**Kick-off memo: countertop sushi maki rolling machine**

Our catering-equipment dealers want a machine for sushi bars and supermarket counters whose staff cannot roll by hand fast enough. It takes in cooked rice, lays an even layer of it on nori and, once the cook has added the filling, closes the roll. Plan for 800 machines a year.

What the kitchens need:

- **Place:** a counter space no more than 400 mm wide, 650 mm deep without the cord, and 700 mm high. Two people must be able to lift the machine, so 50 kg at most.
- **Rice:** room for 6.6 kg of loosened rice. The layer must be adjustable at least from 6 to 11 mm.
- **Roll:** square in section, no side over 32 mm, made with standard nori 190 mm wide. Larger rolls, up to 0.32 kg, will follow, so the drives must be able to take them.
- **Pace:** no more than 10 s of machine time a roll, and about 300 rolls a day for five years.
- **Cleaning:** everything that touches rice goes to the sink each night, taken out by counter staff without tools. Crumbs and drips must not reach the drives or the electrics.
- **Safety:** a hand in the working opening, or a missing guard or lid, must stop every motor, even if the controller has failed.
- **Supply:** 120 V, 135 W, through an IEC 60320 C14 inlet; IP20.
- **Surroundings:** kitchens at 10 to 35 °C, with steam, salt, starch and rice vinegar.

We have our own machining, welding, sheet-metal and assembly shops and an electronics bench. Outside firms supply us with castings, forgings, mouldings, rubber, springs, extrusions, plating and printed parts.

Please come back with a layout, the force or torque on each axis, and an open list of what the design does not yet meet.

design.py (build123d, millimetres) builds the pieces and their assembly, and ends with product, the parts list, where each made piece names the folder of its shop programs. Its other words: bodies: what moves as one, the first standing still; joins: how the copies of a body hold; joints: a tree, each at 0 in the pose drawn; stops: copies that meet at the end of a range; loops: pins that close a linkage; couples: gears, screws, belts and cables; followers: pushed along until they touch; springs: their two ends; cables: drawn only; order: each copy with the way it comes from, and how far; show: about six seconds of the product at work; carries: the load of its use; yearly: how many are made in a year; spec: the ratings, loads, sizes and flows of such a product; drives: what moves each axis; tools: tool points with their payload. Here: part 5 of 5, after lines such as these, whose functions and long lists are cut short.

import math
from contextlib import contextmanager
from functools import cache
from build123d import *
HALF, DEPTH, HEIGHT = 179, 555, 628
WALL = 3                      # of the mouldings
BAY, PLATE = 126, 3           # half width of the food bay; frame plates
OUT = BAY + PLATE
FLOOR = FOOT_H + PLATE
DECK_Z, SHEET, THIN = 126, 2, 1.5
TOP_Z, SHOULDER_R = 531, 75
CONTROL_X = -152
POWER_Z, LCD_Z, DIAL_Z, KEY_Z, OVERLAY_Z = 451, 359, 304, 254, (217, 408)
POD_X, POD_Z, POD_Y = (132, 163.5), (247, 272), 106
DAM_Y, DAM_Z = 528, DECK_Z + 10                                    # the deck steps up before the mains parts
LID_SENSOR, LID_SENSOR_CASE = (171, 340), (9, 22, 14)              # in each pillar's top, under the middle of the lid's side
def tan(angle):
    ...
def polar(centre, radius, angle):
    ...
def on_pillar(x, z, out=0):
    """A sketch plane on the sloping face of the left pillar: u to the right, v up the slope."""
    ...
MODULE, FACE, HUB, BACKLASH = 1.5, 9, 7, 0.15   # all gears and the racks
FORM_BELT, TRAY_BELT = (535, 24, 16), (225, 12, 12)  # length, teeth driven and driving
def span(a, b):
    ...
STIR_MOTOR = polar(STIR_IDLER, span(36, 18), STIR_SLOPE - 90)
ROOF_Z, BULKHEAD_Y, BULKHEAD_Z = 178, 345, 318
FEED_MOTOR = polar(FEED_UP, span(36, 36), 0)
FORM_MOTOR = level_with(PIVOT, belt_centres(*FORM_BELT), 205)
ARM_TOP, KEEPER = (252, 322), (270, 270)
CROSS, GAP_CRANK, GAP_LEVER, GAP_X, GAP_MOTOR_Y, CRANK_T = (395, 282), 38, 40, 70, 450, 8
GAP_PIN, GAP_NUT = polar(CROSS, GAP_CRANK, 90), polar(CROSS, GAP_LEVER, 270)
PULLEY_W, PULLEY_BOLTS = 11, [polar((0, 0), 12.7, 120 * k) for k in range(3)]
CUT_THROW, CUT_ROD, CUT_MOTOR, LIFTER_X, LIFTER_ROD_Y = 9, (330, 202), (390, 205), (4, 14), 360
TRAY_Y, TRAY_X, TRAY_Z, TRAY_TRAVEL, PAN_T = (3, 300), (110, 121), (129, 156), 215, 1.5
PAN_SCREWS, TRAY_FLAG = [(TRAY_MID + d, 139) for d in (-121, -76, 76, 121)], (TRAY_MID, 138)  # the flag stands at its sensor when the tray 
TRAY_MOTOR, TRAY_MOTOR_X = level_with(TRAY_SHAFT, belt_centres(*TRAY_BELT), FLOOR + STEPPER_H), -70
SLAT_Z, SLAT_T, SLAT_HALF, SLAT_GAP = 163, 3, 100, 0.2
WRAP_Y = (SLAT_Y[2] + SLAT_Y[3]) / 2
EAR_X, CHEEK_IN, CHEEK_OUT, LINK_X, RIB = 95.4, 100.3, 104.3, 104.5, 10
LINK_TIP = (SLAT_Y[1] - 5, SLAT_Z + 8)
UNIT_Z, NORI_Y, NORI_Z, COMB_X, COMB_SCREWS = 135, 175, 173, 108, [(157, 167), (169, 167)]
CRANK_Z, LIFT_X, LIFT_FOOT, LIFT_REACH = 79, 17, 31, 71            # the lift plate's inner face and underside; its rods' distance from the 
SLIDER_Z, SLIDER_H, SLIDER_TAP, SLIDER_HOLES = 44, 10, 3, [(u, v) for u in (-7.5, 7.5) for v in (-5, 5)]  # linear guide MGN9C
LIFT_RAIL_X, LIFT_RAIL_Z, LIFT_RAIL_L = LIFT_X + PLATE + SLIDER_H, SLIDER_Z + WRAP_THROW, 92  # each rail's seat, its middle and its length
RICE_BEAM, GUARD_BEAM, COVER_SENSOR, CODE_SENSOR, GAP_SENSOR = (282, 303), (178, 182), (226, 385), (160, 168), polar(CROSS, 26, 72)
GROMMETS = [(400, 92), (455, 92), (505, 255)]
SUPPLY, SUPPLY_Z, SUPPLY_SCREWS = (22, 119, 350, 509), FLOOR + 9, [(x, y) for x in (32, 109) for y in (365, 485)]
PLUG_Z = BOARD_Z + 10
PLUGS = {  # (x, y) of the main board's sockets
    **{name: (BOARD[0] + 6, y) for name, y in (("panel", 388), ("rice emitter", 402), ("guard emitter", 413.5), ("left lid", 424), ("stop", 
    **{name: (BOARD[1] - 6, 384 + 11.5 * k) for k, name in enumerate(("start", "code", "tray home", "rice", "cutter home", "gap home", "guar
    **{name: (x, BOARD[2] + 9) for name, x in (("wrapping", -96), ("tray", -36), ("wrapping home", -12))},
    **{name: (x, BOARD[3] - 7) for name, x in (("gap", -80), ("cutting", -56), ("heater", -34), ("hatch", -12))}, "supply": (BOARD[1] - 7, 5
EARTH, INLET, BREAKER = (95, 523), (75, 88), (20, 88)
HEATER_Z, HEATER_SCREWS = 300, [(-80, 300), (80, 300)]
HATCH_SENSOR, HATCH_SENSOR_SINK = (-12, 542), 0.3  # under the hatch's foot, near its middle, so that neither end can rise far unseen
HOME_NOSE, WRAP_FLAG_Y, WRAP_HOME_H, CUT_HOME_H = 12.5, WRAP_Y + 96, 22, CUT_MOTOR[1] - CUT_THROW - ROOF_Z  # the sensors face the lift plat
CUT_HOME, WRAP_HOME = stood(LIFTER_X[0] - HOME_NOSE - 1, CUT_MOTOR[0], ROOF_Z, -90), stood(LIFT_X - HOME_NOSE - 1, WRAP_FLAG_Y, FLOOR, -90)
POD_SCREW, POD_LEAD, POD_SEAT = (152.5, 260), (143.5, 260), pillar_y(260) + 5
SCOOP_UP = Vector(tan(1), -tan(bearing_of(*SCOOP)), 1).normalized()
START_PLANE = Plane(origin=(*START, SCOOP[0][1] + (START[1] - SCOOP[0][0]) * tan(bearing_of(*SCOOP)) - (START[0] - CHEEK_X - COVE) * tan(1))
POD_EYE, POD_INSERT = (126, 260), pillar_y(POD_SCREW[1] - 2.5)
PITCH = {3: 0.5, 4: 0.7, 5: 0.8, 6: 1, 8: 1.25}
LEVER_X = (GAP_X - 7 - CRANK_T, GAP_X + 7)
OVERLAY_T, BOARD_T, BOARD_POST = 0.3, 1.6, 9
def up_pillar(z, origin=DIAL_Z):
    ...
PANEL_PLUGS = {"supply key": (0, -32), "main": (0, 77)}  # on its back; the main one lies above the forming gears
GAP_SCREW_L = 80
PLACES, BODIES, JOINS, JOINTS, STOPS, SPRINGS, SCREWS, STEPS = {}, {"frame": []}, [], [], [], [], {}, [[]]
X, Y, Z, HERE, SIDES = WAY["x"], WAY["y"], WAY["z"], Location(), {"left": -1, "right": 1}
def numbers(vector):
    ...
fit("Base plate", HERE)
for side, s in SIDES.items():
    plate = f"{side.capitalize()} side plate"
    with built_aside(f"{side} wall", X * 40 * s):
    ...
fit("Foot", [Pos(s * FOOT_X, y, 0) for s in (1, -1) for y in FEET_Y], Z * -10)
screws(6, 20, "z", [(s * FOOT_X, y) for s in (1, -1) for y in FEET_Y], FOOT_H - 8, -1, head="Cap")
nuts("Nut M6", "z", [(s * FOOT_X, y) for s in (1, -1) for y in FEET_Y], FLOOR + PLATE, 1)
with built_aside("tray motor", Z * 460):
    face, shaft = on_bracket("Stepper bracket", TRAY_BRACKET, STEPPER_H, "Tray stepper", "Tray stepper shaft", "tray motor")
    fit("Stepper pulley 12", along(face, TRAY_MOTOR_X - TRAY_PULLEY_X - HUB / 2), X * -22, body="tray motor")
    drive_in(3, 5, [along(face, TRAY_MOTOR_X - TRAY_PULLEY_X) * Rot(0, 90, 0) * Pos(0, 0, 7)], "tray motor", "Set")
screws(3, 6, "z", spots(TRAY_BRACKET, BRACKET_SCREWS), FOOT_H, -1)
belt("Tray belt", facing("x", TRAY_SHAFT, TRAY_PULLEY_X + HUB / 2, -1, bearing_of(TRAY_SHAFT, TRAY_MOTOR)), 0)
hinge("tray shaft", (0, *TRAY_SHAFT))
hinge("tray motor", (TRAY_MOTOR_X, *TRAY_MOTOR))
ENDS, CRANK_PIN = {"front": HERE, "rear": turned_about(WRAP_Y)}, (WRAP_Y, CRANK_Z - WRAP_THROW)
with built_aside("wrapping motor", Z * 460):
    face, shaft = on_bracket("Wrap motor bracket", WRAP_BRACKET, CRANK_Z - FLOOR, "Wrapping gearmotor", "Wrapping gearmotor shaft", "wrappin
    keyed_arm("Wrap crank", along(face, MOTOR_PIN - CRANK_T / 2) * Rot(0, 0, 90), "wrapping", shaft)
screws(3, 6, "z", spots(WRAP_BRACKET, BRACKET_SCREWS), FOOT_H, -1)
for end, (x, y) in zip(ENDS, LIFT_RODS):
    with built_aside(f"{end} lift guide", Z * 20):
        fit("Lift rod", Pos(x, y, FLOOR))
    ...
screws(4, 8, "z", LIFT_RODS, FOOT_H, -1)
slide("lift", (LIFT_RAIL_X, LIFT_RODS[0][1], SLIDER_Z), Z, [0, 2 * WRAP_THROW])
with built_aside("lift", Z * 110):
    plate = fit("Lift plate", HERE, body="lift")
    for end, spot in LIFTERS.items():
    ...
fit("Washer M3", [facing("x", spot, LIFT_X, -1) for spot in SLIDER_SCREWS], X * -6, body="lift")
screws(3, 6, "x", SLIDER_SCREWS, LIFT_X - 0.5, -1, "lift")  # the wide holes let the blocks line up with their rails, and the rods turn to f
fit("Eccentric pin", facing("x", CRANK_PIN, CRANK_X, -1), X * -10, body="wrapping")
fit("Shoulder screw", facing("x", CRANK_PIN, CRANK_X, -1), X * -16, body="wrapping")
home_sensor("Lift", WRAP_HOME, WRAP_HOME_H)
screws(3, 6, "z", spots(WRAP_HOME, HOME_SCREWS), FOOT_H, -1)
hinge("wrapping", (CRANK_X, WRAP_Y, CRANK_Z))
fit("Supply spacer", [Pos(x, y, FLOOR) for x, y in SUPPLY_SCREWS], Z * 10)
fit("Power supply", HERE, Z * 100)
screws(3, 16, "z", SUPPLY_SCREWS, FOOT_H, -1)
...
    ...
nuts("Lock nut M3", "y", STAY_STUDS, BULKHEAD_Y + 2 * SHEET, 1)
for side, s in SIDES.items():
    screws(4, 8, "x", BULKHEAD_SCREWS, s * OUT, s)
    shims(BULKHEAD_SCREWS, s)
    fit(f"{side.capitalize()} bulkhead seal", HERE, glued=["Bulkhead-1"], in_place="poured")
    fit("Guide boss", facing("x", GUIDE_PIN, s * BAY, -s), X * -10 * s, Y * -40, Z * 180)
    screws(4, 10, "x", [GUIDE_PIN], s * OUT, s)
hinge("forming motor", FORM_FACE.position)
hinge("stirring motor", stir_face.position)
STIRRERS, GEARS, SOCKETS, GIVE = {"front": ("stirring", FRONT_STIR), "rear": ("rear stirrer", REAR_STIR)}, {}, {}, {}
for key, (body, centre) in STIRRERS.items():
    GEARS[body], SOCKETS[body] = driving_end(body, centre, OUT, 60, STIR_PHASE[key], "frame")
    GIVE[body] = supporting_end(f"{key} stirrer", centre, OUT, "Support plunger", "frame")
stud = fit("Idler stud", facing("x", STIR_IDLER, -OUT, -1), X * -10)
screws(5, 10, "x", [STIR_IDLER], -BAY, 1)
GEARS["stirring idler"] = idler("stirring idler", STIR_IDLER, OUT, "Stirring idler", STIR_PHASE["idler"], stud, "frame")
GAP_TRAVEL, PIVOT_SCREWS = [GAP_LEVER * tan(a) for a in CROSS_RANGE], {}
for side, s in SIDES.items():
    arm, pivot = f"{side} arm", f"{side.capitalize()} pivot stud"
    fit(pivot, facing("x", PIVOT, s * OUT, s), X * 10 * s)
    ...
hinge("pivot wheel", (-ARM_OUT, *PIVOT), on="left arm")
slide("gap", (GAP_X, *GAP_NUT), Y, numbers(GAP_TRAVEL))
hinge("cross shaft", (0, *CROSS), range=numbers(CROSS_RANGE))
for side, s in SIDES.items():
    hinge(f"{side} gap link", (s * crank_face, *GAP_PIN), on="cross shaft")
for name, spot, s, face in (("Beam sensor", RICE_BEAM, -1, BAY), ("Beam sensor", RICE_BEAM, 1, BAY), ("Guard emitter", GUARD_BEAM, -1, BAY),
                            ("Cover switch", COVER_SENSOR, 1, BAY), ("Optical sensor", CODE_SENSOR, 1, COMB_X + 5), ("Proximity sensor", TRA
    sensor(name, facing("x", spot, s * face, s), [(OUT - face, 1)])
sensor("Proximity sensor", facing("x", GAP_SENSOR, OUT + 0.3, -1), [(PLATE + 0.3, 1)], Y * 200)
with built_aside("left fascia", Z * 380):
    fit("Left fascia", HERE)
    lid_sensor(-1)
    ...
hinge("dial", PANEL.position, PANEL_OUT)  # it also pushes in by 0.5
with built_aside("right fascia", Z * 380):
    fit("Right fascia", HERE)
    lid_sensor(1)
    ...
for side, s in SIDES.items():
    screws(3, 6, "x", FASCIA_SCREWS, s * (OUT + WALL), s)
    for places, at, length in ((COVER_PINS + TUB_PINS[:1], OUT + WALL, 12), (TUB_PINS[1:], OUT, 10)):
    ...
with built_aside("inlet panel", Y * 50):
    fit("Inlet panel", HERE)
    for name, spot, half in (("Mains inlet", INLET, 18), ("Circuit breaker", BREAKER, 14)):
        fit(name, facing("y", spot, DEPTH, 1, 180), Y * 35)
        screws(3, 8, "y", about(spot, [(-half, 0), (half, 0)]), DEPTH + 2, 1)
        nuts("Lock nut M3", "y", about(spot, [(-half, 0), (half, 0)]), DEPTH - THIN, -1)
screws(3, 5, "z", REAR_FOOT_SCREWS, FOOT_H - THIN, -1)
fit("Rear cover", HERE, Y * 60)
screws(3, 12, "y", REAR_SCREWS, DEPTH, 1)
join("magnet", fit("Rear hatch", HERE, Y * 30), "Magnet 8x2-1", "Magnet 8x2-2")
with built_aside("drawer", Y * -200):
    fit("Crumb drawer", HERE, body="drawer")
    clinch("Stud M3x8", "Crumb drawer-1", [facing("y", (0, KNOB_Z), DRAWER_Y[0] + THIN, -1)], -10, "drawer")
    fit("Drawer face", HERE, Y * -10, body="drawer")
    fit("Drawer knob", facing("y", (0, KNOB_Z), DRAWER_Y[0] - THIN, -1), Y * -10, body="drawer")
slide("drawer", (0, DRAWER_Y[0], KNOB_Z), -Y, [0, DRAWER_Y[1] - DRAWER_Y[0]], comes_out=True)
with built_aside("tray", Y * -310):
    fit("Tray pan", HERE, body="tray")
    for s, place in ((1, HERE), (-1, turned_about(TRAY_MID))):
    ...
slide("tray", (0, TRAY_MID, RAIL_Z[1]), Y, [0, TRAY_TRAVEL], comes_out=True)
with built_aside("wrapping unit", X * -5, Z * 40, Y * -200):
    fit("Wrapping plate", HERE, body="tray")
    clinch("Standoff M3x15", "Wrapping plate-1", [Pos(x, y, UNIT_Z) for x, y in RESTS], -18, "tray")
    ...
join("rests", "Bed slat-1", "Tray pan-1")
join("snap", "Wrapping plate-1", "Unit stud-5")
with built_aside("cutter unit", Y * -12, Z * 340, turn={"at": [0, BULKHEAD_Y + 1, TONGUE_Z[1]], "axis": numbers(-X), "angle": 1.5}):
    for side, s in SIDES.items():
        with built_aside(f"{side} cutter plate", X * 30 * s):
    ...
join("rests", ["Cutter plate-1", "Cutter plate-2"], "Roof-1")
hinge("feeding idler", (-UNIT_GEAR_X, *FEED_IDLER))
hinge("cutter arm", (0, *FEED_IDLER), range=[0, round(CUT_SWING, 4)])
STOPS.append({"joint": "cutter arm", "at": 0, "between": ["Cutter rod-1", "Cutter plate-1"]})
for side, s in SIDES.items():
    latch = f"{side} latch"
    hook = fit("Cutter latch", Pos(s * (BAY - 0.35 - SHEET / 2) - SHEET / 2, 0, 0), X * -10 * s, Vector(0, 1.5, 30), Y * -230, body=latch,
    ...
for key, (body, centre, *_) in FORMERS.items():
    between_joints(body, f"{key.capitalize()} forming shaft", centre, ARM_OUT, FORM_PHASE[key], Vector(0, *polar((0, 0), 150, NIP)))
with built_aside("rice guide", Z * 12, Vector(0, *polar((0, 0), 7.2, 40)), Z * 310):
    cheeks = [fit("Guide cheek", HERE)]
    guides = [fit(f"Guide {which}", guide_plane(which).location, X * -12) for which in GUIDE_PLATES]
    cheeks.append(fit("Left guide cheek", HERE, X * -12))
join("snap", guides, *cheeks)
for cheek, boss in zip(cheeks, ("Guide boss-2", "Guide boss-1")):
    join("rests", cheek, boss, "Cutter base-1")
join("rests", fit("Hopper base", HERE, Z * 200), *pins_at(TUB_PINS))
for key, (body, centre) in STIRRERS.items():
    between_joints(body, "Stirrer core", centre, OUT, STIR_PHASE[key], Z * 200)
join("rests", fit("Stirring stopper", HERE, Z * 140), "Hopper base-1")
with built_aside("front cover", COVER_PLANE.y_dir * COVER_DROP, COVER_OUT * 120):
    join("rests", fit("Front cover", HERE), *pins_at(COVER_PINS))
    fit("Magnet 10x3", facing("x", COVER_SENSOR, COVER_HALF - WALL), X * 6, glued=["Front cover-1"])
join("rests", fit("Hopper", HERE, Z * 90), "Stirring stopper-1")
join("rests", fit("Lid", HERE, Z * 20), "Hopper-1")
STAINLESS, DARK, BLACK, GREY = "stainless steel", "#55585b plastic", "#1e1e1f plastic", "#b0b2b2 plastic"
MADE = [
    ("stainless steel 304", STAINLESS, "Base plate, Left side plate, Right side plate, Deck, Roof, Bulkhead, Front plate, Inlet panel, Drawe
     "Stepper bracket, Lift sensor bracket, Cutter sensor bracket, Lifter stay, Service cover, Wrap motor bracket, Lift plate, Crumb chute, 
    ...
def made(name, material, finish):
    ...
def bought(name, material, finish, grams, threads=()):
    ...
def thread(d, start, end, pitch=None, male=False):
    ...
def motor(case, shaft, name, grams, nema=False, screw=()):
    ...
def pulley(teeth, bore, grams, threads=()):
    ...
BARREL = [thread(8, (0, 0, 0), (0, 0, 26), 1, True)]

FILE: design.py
START_NAME, ENCODER_NAME = "push button switch 22 mm, mushroom head, momentary, 24 V 3 A, IP65", "rotary encoder EC11 with push switch, 5 V"
GUIDE_NAME = f"miniature linear ball guide MGN9C, stainless, sealed, on a rail {LIFT_RAIL_L} long"
BOUGHT = {
    **{name: {"bought": size, "material": STAINLESS, "finish": STAINLESS} for name, size in SCREWS.items()},
    **{name: {"bought": size} for name, size in {
        "Nut M4": "ISO4032 M4", "Nut M5": "ISO4032 M5", "Nut M6": "ISO4032 M6", "Sensor nut": "ISO4035 M8x1", "Insert M4": "INSERT M4x6", "Dowel 5x20": "ISO2338 5x20",
        "Magnet 8x2": "MAGNET 8x2", "Magnet 10x3": "MAGNET 10x3", "Bearing outer ring": "BEARING 6900", "Bearing inner ring": "BEARING 6900"}.items()},
    # whatever goes into the sink with the rollers, stirrers, cutter unit, tray and wrapping unit is stainless
    **{name: {"bought": size, "material": STAINLESS, "finish": STAINLESS} for name, size in {
        "Lock nut M3": "ISO10511 M3", "Lock nut M4": "ISO10511 M4", "Circlip 8": "DIN6799 8", "Washer M3": "ISO7089 M3", "Dowel 4x20": "ISO2338 4x20", "Dowel 5x45": "ISO2338 5x45"}.items()},
    "Dowel 6x10": bought("dowel pin ISO 8734 6 x 10, C1", "stainless steel 420", STAINLESS, 2.2),  # magnetic, for the tray's inductive sensor
    # self-clinching parts are of the hardened kind that is made for 304 sheet
    **{name: {"bought": size, "material": "hardened stainless steel", "finish": STAINLESS} for name, size in {
        "Clinch nut M3": "CLINCH M3", "Clinch nut M4": "CLINCH M4", "Stud M3x8": "STUD M3x8", "Stud M3x10": "STUD M3x10", "Standoff M3x15": "STANDOFF M3x15"}.items()},
    "Spring pin 3x20": bought("spring pin ISO 8752 3 x 20, A2", STAINLESS, STAINLESS, 0.8),
    "Hinge pin": bought("grooved pin ISO 8745 3 x 8, grooved over half its length, A1", STAINLESS, STAINLESS, 0.4),
    "Cable clip": bought("stand-off cable clip with M3 stud", "PA6", "white plastic", 1.3, [thread(3, (0, 0, 0), (0, 0, -PLATE), male=True)]),
    "Lift rail": bought(GUIDE_NAME, STAINLESS, STAINLESS, 35),
    "Linear bearing": bought(GUIDE_NAME, STAINLESS, STAINLESS, 16, [thread(3, (u, SLIDER_H, v), (u, SLIDER_H - SLIDER_TAP, v)) for u, v in SLIDER_HOLES]),
    "Shoulder screw": bought("socket shoulder screw 6 x 6, M5", STAINLESS, STAINLESS, 5, [thread(5, (0, 0, 0), (0, 0, -CRANK_T), male=True)]),
    "Spring anchor": bought("anchor post for an extension spring, M3", STAINLESS, STAINLESS, 1.4, [thread(3, (0, 0, 0), (0, 0, -8), male=True)]),
    "Supply spacer": bought("spacer sleeve 3.2 x 7 x 9", "aluminium", "aluminium", 0.7),

    **{f"{side.capitalize()} {seam} seal": bought("silicone sealant, food grade, as a bead", "silicone", "white rubber", grams) for side in SIDES for seam, grams in (("deck", 1.3), ("bulkhead", 3.7))},
    "Toothed washer": bought("toothed lock washer DIN 6798 A 4.3", STAINLESS, STAINLESS, 0.1),
    "Front deck seal": bought("silicone sealant, food grade, as a bead", "silicone", "white rubber", 0.7),
    "Window rim": bought("silicone sealant, food grade, as a bead", "silicone", "white rubber", 0.4),
    "Large washer M4": bought("large washer ISO 7093 4.3 x 12 x 1", STAINLESS, STAINLESS, 0.8),
    "Slotted shim": bought("slotted shim 10 x 10 x 0.5, from a set of 0.2 to 0.8", STAINLESS, STAINLESS, 0.3),
    "Retaining ring": bought("retaining ring (circlip) DIN 471 32 x 1.5", STAINLESS, STAINLESS, 4),
    "Rod wiper": bought("rod wiper 20 x 26 x 4, food grade", "rubber NBR", "#2f62b5 rubber", 1),
    "Shim": bought("shim ring DIN 988 10 x 13 x 0.5", STAINLESS, STAINLESS, 0.2),
    "Link sleeve": bought("spacer sleeve 4.2 x 10 x 4.5", STAINLESS, STAINLESS, 2.3),
    "Shaft seal": bought("radial shaft seal 14 x 22 x 4", "rubber NBR", "black rubber", 2),
    "Grommet": bought("cable grommet for a 22 hole in 3 mm, bore 18", "rubber EPDM", "black rubber", 1.5),
    "Foot": bought("rubber foot 35 x 24 with steel washer", "rubber NBR", "black rubber", 24),
    **motor("Gearmotor", "Gearmotor shaft", "planetary gear motor 42 mm, DC 24 V 25 W, 1:71, 70 rpm, 2.5 N m", (600, 22)),
    **motor("Cutter gearmotor", "Cutter gearmotor shaft", "planetary gear motor 42 mm, DC 24 V 15 W, 1:27, 120 rpm, 0.9 N m", (450, 17)),
    **motor("Wrapping gearmotor", "Wrapping gearmotor shaft", "planetary gear motor 42 mm, DC 24 V 15 W, 1:113, 30 rpm, 3.5 N m", (480, 17)),
    **motor("Geared stepper motor", "Geared stepper shaft", "stepper motor NEMA 17, 24 V 2 A, 0.59 N m, with 1:14 planetary gearhead, 3 N m", (620, 22)),
    **motor("Tray stepper", "Tray stepper shaft", "stepper motor NEMA 17, 24 V 2 A, 0.59 N m", (360, 8), True),
    **motor("Gap stepper", "Gap screw", "stepper motor NEMA 17, 24 V 1.5 A, 0.5 N m, with M8 screw shaft in bearings for a thrust of 130 N", (350, 42), True, [thread(8, (0, 0, 4), (0, 0, GAP_SCREW_L), male=True)]),
    "Pulley 12": pulley(12, 10, 9), "Pulley 16": pulley(16, 10, 16),
    "Stepper pulley 12": pulley(12, 5, 10, [thread(3, (2.5, 0, HUB / 2), (7, 0, HUB / 2))]),
    "Pivot pulley 24": pulley(24, 18, 26, [thread(3, (u, v, 0), (u, v, PULLEY_W)) for u, v in PULLEY_BOLTS]),
    **{f"{name} belt": bought(f"timing belt HTD {length}-5M-9{grade}", "rubber CR", "black rubber", round(length / 27))
       for name, (length, _, _), grade in (("Forming", FORM_BELT, ", high-power grade with aramid-reinforced teeth, for a pull of 300 N"), ("Tray", TRAY_BELT, ""))},
    "Proximity sensor": bought("inductive proximity sensor M8 x 1, range 3 mm, 24 V NPN", STAINLESS, STAINLESS, 12, BARREL),
    "Cover switch": bought("magnetic reed switch M8 x 1 for guards, two contacts in series, 24 V 0.5 A", STAINLESS, STAINLESS, 12, BARREL),
    "Optical sensor": bought("diffuse photoelectric sensor M8 x 1, range 10 mm, 24 V NPN", STAINLESS, STAINLESS, 12, BARREL),
    "Lid sensor": bought("laser distance sensor 9 x 22 x 14, class 1, range 20 to 120 mm, on in a taught window of 2 mm each way, IP67, 24 V NPN", "PC", BLACK, 5),
    "Guard emitter": bought("through-beam photoelectric emitter M8 x 1, wide angle, 30 degrees each way, 24 V", STAINLESS, STAINLESS, 12, BARREL),
    "Beam sensor": bought("through-beam photoelectric head M8 x 1, 24 V NPN", STAINLESS, STAINLESS, 12, BARREL),
    "Guard receiver": bought("through-beam photoelectric receiver, wide angle, 30 degrees each way, 24 V NPN", "PC", BLACK, 4),
    "Power supply": bought("enclosed power supply 110-120 V to 24 V 6.5 A 150 W, with terminal cover", "aluminium", "aluminium", 480, [thread(3, (x, y, SUPPLY_Z), (x, y, SUPPLY_Z + 5)) for x, y in SUPPLY_SCREWS]),
    "Heater": bought("heating plate 24 V 25 W with thermostat and thermal fuse", "aluminium", "aluminium", 55),
    "Mains inlet": bought("mains inlet IEC 60320 C14 with fuse drawer, 2 A fuse, and terminal boot", "PA6", BLACK, 22),
    "Circuit breaker": bought("rocker switch with thermal circuit breaker, 125 V 3 A, and terminal boot", "PA6", BLACK, 25),
    "Earth terminal": bought("ring terminal M4", "copper", "tin", 0.35),
    "Start switch": bought(START_NAME, "PA6", BLACK, 22, [thread(22, (0, 0, 0), (0, 0, -14), 1, True)]),
    "Start button": bought(START_NAME, "PA6", "#e8e8e6 plastic", 9),
    "Start switch nut": bought("panel nut M22 x 1", "PA6", BLACK, 1, [thread(22, (0, 0, 0), (0, 0, 3), 1)]),
    "Power key": bought("latching push button switch 16 mm, positive opening, 24 V 2 A, IP67", "aluminium", "#e8e8e6 paint", 12, [thread(16, (0, 0, 0), (0, 0, -10), 1, True)]),
    "Power key nut": bought("panel nut M16 x 1", "brass", "nickel", 3, [thread(16, (0, 0, 0), (0, 0, 3), 1)]),
    "Supply key": bought("membrane switch 26 mm, self-adhesive, 5 V", "PET", "#e8e8e6 plastic", 0.6),
    "Display": bought("backlit LCD module 1.3 inch, I2C, 5 V", "glass", "#70777a plastic", 10),
    "Encoder": bought(ENCODER_NAME, "zinc", "zinc", 4), "Encoder shaft": bought(ENCODER_NAME, "aluminium", "aluminium", 1.5),
    "Board spacer": bought("hexagon spacer M3 x 9, tapped through", "brass", "nickel", 1.4, [thread(3, (0, 0, 0), (0, 0, BOARD_POST))]),
}


def geared(follower, teeth, wheel, driver, driver_teeth, driver_wheel):
    return {"follows": follower, "drive": driver, "ratio": -driver_teeth / teeth, "between": [wheel, driver_wheel]}


def train(driver, driver_teeth, *followers):
    return [geared(name, teeth, GEARS[name], driver, driver_teeth, GEARS[driver]) for name, teeth in followers]


def pinned(first, second, at, axis=X, slot=None):
    return {"between": [first, second], "at": numbers(at), "axis": numbers(axis), **({"type": "slot", "along": numbers(slot)} if slot else {})}


def drive(joint, case, shaft, rated, peak, speed):
    return {"joint": joint, "by": [case, shaft], "rated": rated, "peak": peak, "speed": speed, "brake": False}


GEARS.update({"stirring motor": STIR_PINION, "feeding motor": FEED_PINION, "pivot wheel": "Pivot gear-1"})


def cable(d, corners, finish="black rubber"):
    """A cable in the frame, bent round its corners at a little over three diameters."""
    points = [Vector(*corner) for corner in corners]
    ways = [(b - a).normalized() for a, b in zip(points, points[1:])]
    through = [(points[0], ways[0])]
    for at, before, after in zip(points[1:], ways, ways[1:]):
        reach = max(3.2 * d * tan(before.get_angle(after) / 2), 1)
        through += [(at - before * reach, before), (at + after * reach, after)]
    return {"d": d, "finish": finish, "through": [["frame", numbers(at), numbers(way)] for at, way in through + [(points[-1], ways[-1])]]}


def in_grommet(k, seat):
    """One of the seven places side by side in a grommet."""
    return polar(GROMMETS[k], 5.2 if seat else 0, 60 * seat)


def from_board(plug, s, k, seat, lane):
    """From a socket through a grommet under the deck, out to a lane behind the side panel."""
    (x, y), hole = PLUGS[plug], in_grommet(k, seat)
    rise = [(x, y, PLUG_Z + 16), (x + 3, *hole)] if s < 0 else [(x, y, hole[1]), (BAY - 36, *hole)]
    return [(x, y, PLUG_Z), *rise, (s * lane, *hole)]


def in_side(plug, s, seat, lane, places, *end, d=3, grommet=0):
    return cable(d, [*from_board(plug, s, grommet, seat, lane), *[(s * lane, *place) for place in places], *end])


def to_wall(plug, s, seat, lane, places, face=BAY):
    return in_side(plug, s, seat, lane, places, (s * (face + 29), *places[-1]))


def over_roof(plug, s, seat, d, *end):
    lane, low, high = 152, in_grommet(1, seat), in_grommet(2, seat)
    return cable(d, [*from_board(plug, s, 1, seat, lane), (s * lane, low[0], low[1] + 125), (s * lane, *high), (s * end[0], *high), *end[1:]])


def behind_panel(v, depth, u=0):
    return tuple(on_pillar(CONTROL_X, DIAL_Z).from_local_coords((u, v, -depth)))


def to_lid(s, lane):
    x, y = LID_SENSOR
    return (s * lane, 520, TOP_Z - 34), (s * x, y, TOP_Z - 34), (s * x, y, TOP_Z - LID_SENSOR_CASE[2])


def plugged(plug, height):
    return [(*PLUGS[plug], height), (*PLUGS[plug], PLUG_Z)]


def terminal(x, height):
    return [(x, SUPPLY[3] - 7, height), (x, SUPPLY[3] - 7, SUPPLY_Z + 16)]


PANEL_BACK, BACKS = WALL + BOARD_POST + BOARD_T + 6, (DEPTH - 28, DEPTH - 30)
# Mains, 110 to 120 V, 1.2 A: inlet with its 2 A fuse, breaker, supply; earth from the inlet to its stud and on to the supply.
# Rail 24 V, 6.5 A, from the supply to the main board. Every lead leaves behind a fuse or a limiter: sensors and emitters (0.3 A) behind a 0.5 A PTC, the stop circuit (0.04 A) behind one of 0.1 A,
#   the heater (1 A, MOSFET) behind a 2 A fuse, and the motors behind their drivers, which are fed through the relays K1 and K2 in series and a soft start.
# Stop circuit, without the controller: both coils are fed through the power key (the latching stop button), the front cover's reed switch, the rear hatch's inductive sensor, both guard beams and both lid sensors in series.
#   Any one of them, or its broken lead, drops both relays. The controller can only drop them too; it tries each contact alone before a start. No axis has a holding brake.
#   Each lid sensor is on only while the lid's ceiling is within 2 mm of its place, so the chain opens before any edge of the lid is 5 mm up.
# Rail 5 V, 1 A, from a converter on the main board: controller, drivers' logic, buzzer, panel board with display, encoder and supply key.
# Feeding, forming and tray steppers, 1.35 A rms, and the gap's, 0.5 A so that it stalls on the arms' stops without harm: one TMC2226 (2 A rms) with its own enable and one four-core cable each.
# Stirring and cutting motors, limited to 2 A: one DRV8871 and one pair each; the bridge shorts the motor to stop it. Wrapping motor, limited to 1 A (5 N m): a DRV8870, whose shunt the controller reads;
#   over 0.9 A it runs the crank back home, and opens the slats. The crank is timed from its home sensor to top centre.
# No plug fits a socket of another kind of load: supply Mini-Fit, DC motors VH, steppers XH of four pins, sensors and emitters XH of three, heater XH of two, stop circuit PH.
# Each sensor, the power key and the start key has its own input, socket and cable, named in PLUGS. The supply key goes to the panel board, which talks I2C over the panel cable.
# The guard emitter lights two receivers: the pod's, across the upper mouth, and the low one, just over the slats. Before each wrap the tray is centred on its sensor, and its stepper holds it there.
CABLES = [
    cable(2.4, [(INLET[0] - 7, BACKS[0], 92), (INLET[0] - 7, 510, 92), (BREAKER[0], 510, 96), (BREAKER[0], BACKS[1], 96)]),
    cable(2.4, [(BREAKER[0], BACKS[1], 80), (BREAKER[0], 508, 80), *terminal(104, 80)]),
    cable(2.4, [(INLET[0] + 7, BACKS[0], 92), (INLET[0] + 7, 508, 92), *terminal(95, 74)], "white plastic"),
    cable(2.4, [(INLET[0], BACKS[0], 97), (INLET[0], 515, 97), (EARTH[0] + 4, EARTH[1] - 4, 55), (EARTH[0] + 4, EARTH[1] - 2, FLOOR + 1)], "green plastic"),
    cable(2.4, [(EARTH[0] - 4, EARTH[1] - 2, FLOOR + 1), (EARTH[0] - 9, EARTH[1] - 2, 70), *terminal(86, 70)], "green plastic"),
    *[cable(2.8, [*terminal(x, 77)[::-1], *[(u, v + dy, w) for u, v, w in plugged("supply", 77)]], finish) for x, dy, finish in ((41, 2.5, "red plastic"), (50, -2.5, "black plastic"))],
    cable(4, [(PLUGS["tray"][0], TRAY_MOTOR[0] + 21, TRAY_MOTOR[1]), *plugged("tray", TRAY_MOTOR[1])]),
    cable(3, [(*HATCH_SENSOR, DAM_Z - HATCH_SENSOR_SINK - 29), (*HATCH_SENSOR, 80), *plugged("hatch", 80)]),
    cable(4, [(104, WRAP_Y + 19, CRANK_Z), (104, 226, CRANK_Z), (PLUGS["wrapping"][0], 226, 64), *plugged("wrapping", 64)]),
    cable(3, [tuple((WRAP_HOME * Pos(0, HOME_NOSE - 29, WRAP_HOME_H)).position), (-30, WRAP_FLAG_Y, FLOOR + WRAP_HOME_H), (-30, 240, FLOOR + WRAP_HOME_H), (-8, 320, 62), *plugged("wrapping home", 62)]),
    over_roof("forming", -1, 4, 4, 36, (-36, FORM_MOTOR[0] + 45, FORM_MOTOR[1]), (-36, FORM_MOTOR[0] + 21, FORM_MOTOR[1])),
    over_roof("feeding", -1, 6, 4, 15, (-15, FEED_MOTOR[0] + 21, FEED_MOTOR[1])),
    over_roof("stirring", -1, 2, 4, -10, (10, *STIR_MOTOR), (110 - BAY, *STIR_MOTOR)),
    over_roof("gap", 1, 3, 4, 112, (GAP_X + 21, GAP_MOTOR_Y + 40, GAP_NUT[1] + 8)),
    over_roof("cutting", 1, 5, 4, 104, (104, 470, CUT_MOTOR[1]), (104, CUT_MOTOR[0] + 19, CUT_MOTOR[1])),
    over_roof("cutter home", 1, 6, 3, 25, (-8, 430, 222), (-14, 410, 215), (-48, 408, 205), (-48, CUT_MOTOR[0], ROOF_Z + CUT_HOME_H), tuple((CUT_HOME * Pos(0, HOME_NOSE - 29, CUT_HOME_H)).position)),
    over_roof("gap home", 1, 2, 3, 100, (84, 440, 300), (84, *GAP_SENSOR), (OUT + 0.3 - 29, *GAP_SENSOR)),
    over_roof("heater", 1, 1, 3, 40, (45, 420, HEATER_Z + 2), (45, BULKHEAD_Y + SHEET + 12, HEATER_Z + 2)),
    to_wall("guard emitter", -1, 4, 166, [(160, 135), GUARD_BEAM]),
    to_wall("rice emitter", -1, 1, 166, [(330, 200), RICE_BEAM]),
    in_side("left lid", -1, 5, 162, [(520, 125)], *to_lid(-1, 162)),
    in_side("panel", -1, 3, 170, [(351, 150), (330, 200), (300, 264), (232, 355)], behind_panel(PANEL_PLUGS["main"][1], PANEL_BACK + 16), behind_panel(PANEL_PLUGS["main"][1], PANEL_BACK), d=4),
    in_side("stop", -1, 0, 162.4, [(330, 200), (300, 264), (265, 425)], behind_panel(up_pillar(POWER_Z), 42), behind_panel(up_pillar(POWER_Z), 22)),
    *[cable(1, [behind_panel(v, depth, u) for v, depth in ((up_pillar(KEY_Z), -OVERLAY_T), (up_pillar(KEY_Z), 28), (PANEL_PLUGS["supply key"][1], 28), (PANEL_PLUGS["supply key"][1], PANEL_BACK))]) for u in (-1, 1)],
    in_side("start", 1, 4, 157, [(130, 44), (48, 44)], tuple(START_PLANE.origin - SCOOP_UP * 62), tuple(START_PLANE.origin - SCOOP_UP * 38)),
    to_wall("code", 1, 3, 162, [(165, 130), CODE_SENSOR], COMB_X + 5),
    to_wall("tray home", 1, 6, 166, [(280, 111), (165, 128), TRAY_FLAG], TRAY_X[1] + 1),
    to_wall("low guard", 1, 5, 170, [(280, 111), (215, 122), (205, GUARD_BEAM[1]), GUARD_BEAM]),
    to_wall("cover", 1, 2, 170, [(300, 290), COVER_SENSOR]),
    to_wall("rice", 1, 1, 166, [(330, 250), RICE_BEAM]),
    in_side("guard", 1, 0, 146, [(200, 140), (198, 255)], (POD_LEAD[0], 180, POD_LEAD[1]), (POD_LEAD[0], 143, POD_LEAD[1]), (POD_X[0] + 9, POD_EYE[0] + 8, POD_EYE[1]), d=2.4),
    in_side("right lid", 1, 4, 171, [(505, 105), (520, 200)], *to_lid(1, 171), grommet=1),
]

product = {
    "name": "Maki robot",
    "yearly": 800,
    "pieces": {**{name: made(name, material, finish) for material, finish, names in MADE for name in names.split(", ")}, **BOUGHT},
    "bodies": BODIES,
    "joins": JOINS,
    "joints": JOINTS,
    "stops": STOPS + [{"joint": "tray", "at": TRAY_TRAVEL, "between": ["Tray side-1", "Wall pin-2"]}, {"joint": "drawer", "at": 0, "between": ["Crumb drawer-1", "Drawer channel-1"]},
                      {"joint": "front slat", "at": 0, "between": ["Front slat-1", "Standoff M3x15-1"]}, {"joint": "rear slat", "at": 0, "between": ["Rear slat-1", "Standoff M3x15-2"]}],
    "springs": SPRINGS,
    "loops": [
        pinned("lift", "wrapping", (LIFT_X + PLATE / 2, *CRANK_PIN), slot=Y),
        pinned("cutter lifter", "cutting", (LIFTER_ROD[0], *polar(CUT_MOTOR, CUT_THROW, 270)), slot=Y),
        pinned("cutter fork", "cutter arm", (LIFTER_ROD[0], *CUT_ROD), slot=Y),
        pinned("cross shaft", "gap", (LEVER_X[1] + CRANK_T / 2, *GAP_NUT), slot=Z),
        *[pinned(f"{side} gap link", f"{side} arm", (s * (crank_face + 1.3), *ARM_TOP)) for side, s in SIDES.items()],
        *[pinned(f"{side} slat link", "top slat", (s * (LINK_X + 1), *LINK_TIP)) for side, s in SIDES.items()],
    ],
    "couples": [
        *train("stirring", 60, ("stirring idler", 36)), *train("stirring idler", 36, ("rear stirrer", 60), ("stirring motor", 18)),
        *train("feeding", 36, ("feeding motor", 36), ("feeding idler", 18)), *train("feeding idler", 18, ("lower feeding roller", 26)),
        *train("forming", 26, ("pivot wheel", 36), ("forming idler", 18)), *train("forming idler", 18, ("upper forming roller", 36)),
        {"follows": "forming motor", "drive": "pivot wheel", "between": [FORM_PINION, "Pivot pulley 24-1"], "belt": "Forming belt-1"},
        {"follows": "tray shaft", "drive": "tray", "ratio": -math.degrees(1 / span(26, 0)), "between": [PINION, "Tray side-1"]},
        {"follows": "tray motor", "drive": "tray shaft", "between": ["Stepper pulley 12-1", TRAY_PULLEY], "belt": "Tray belt-1"},
        {"follows": "gap motor", "drive": "gap", "ratio": -360 / PITCH[8], "between": ["Gap screw-1", "Gap nut-1"]},
    ],
    "followers": [{"joint": f"{end} slat", "between": [f"Cam roller-{k + 1}", f"Wrap lifter-{k + 1}"], "toward": -1} for k, end in enumerate(ENDS)],
    "drives": [
        drive("stirring", "Gearmotor-1", "Gearmotor shaft-1", 7, 10, 126),
        drive("feeding", "Geared stepper motor-1", "Geared stepper shaft-1", 2.8, 2.9, 180),
        drive("forming", "Geared stepper motor-2", "Geared stepper shaft-2", 2.9, 3, 210),
        drive("gap", "Gap stepper-1", "Gap screw-1", 110, 130, 6),
        drive("cutting", "Cutter gearmotor-1", "Cutter gearmotor shaft-1", 0.9, 2, 720),
        drive("tray", "Tray stepper-1", "Tray stepper shaft-1", 18, 23, 110),
        drive("wrapping", "Wrapping gearmotor-1", "Wrapping gearmotor shaft-1", 3.5, 5, 180),
    ],
    "tools": [{"on": "Bed slat-1", "at": [0, WRAP_Y, SLAT_Z], "payload_kg": 0.32}],  # the tray's and the lifters' rating, for the largest wrapping unit; the small one here makes rolls of 90 g
    "carries": [{"on": ["Hopper-1"], "newtons": 65}],
    "cables": CABLES,
    "order": STEPS[0],
    "show": [
        {"move": {"gap": round(GAP_TRAVEL[0] * 0.75, 1), "tray": 195, "stirring": 240}, "seconds": 2},
        {"move": {"tray": 105, "stirring": 360, "feeding": 149, "forming": -206}, "seconds": 1, "steady": True},
        {"move": {"cutting": 360, "cutter fork": 0}, "seconds": 0.5},
        {"move": {"tray": 0, "gap": 0}, "seconds": 1.1},
        {"move": {"wrapping": 180}, "seconds": 1.1},
        {"move": {"wrapping": 360}, "seconds": 1.1},
    ],
    "spec": {"size": [2 * HALF, DEPTH, HEIGHT], "grams": 43000, "volts": 120, "watts": 135, "ip": 20, "hot": {"Heater-1": 70}},
}
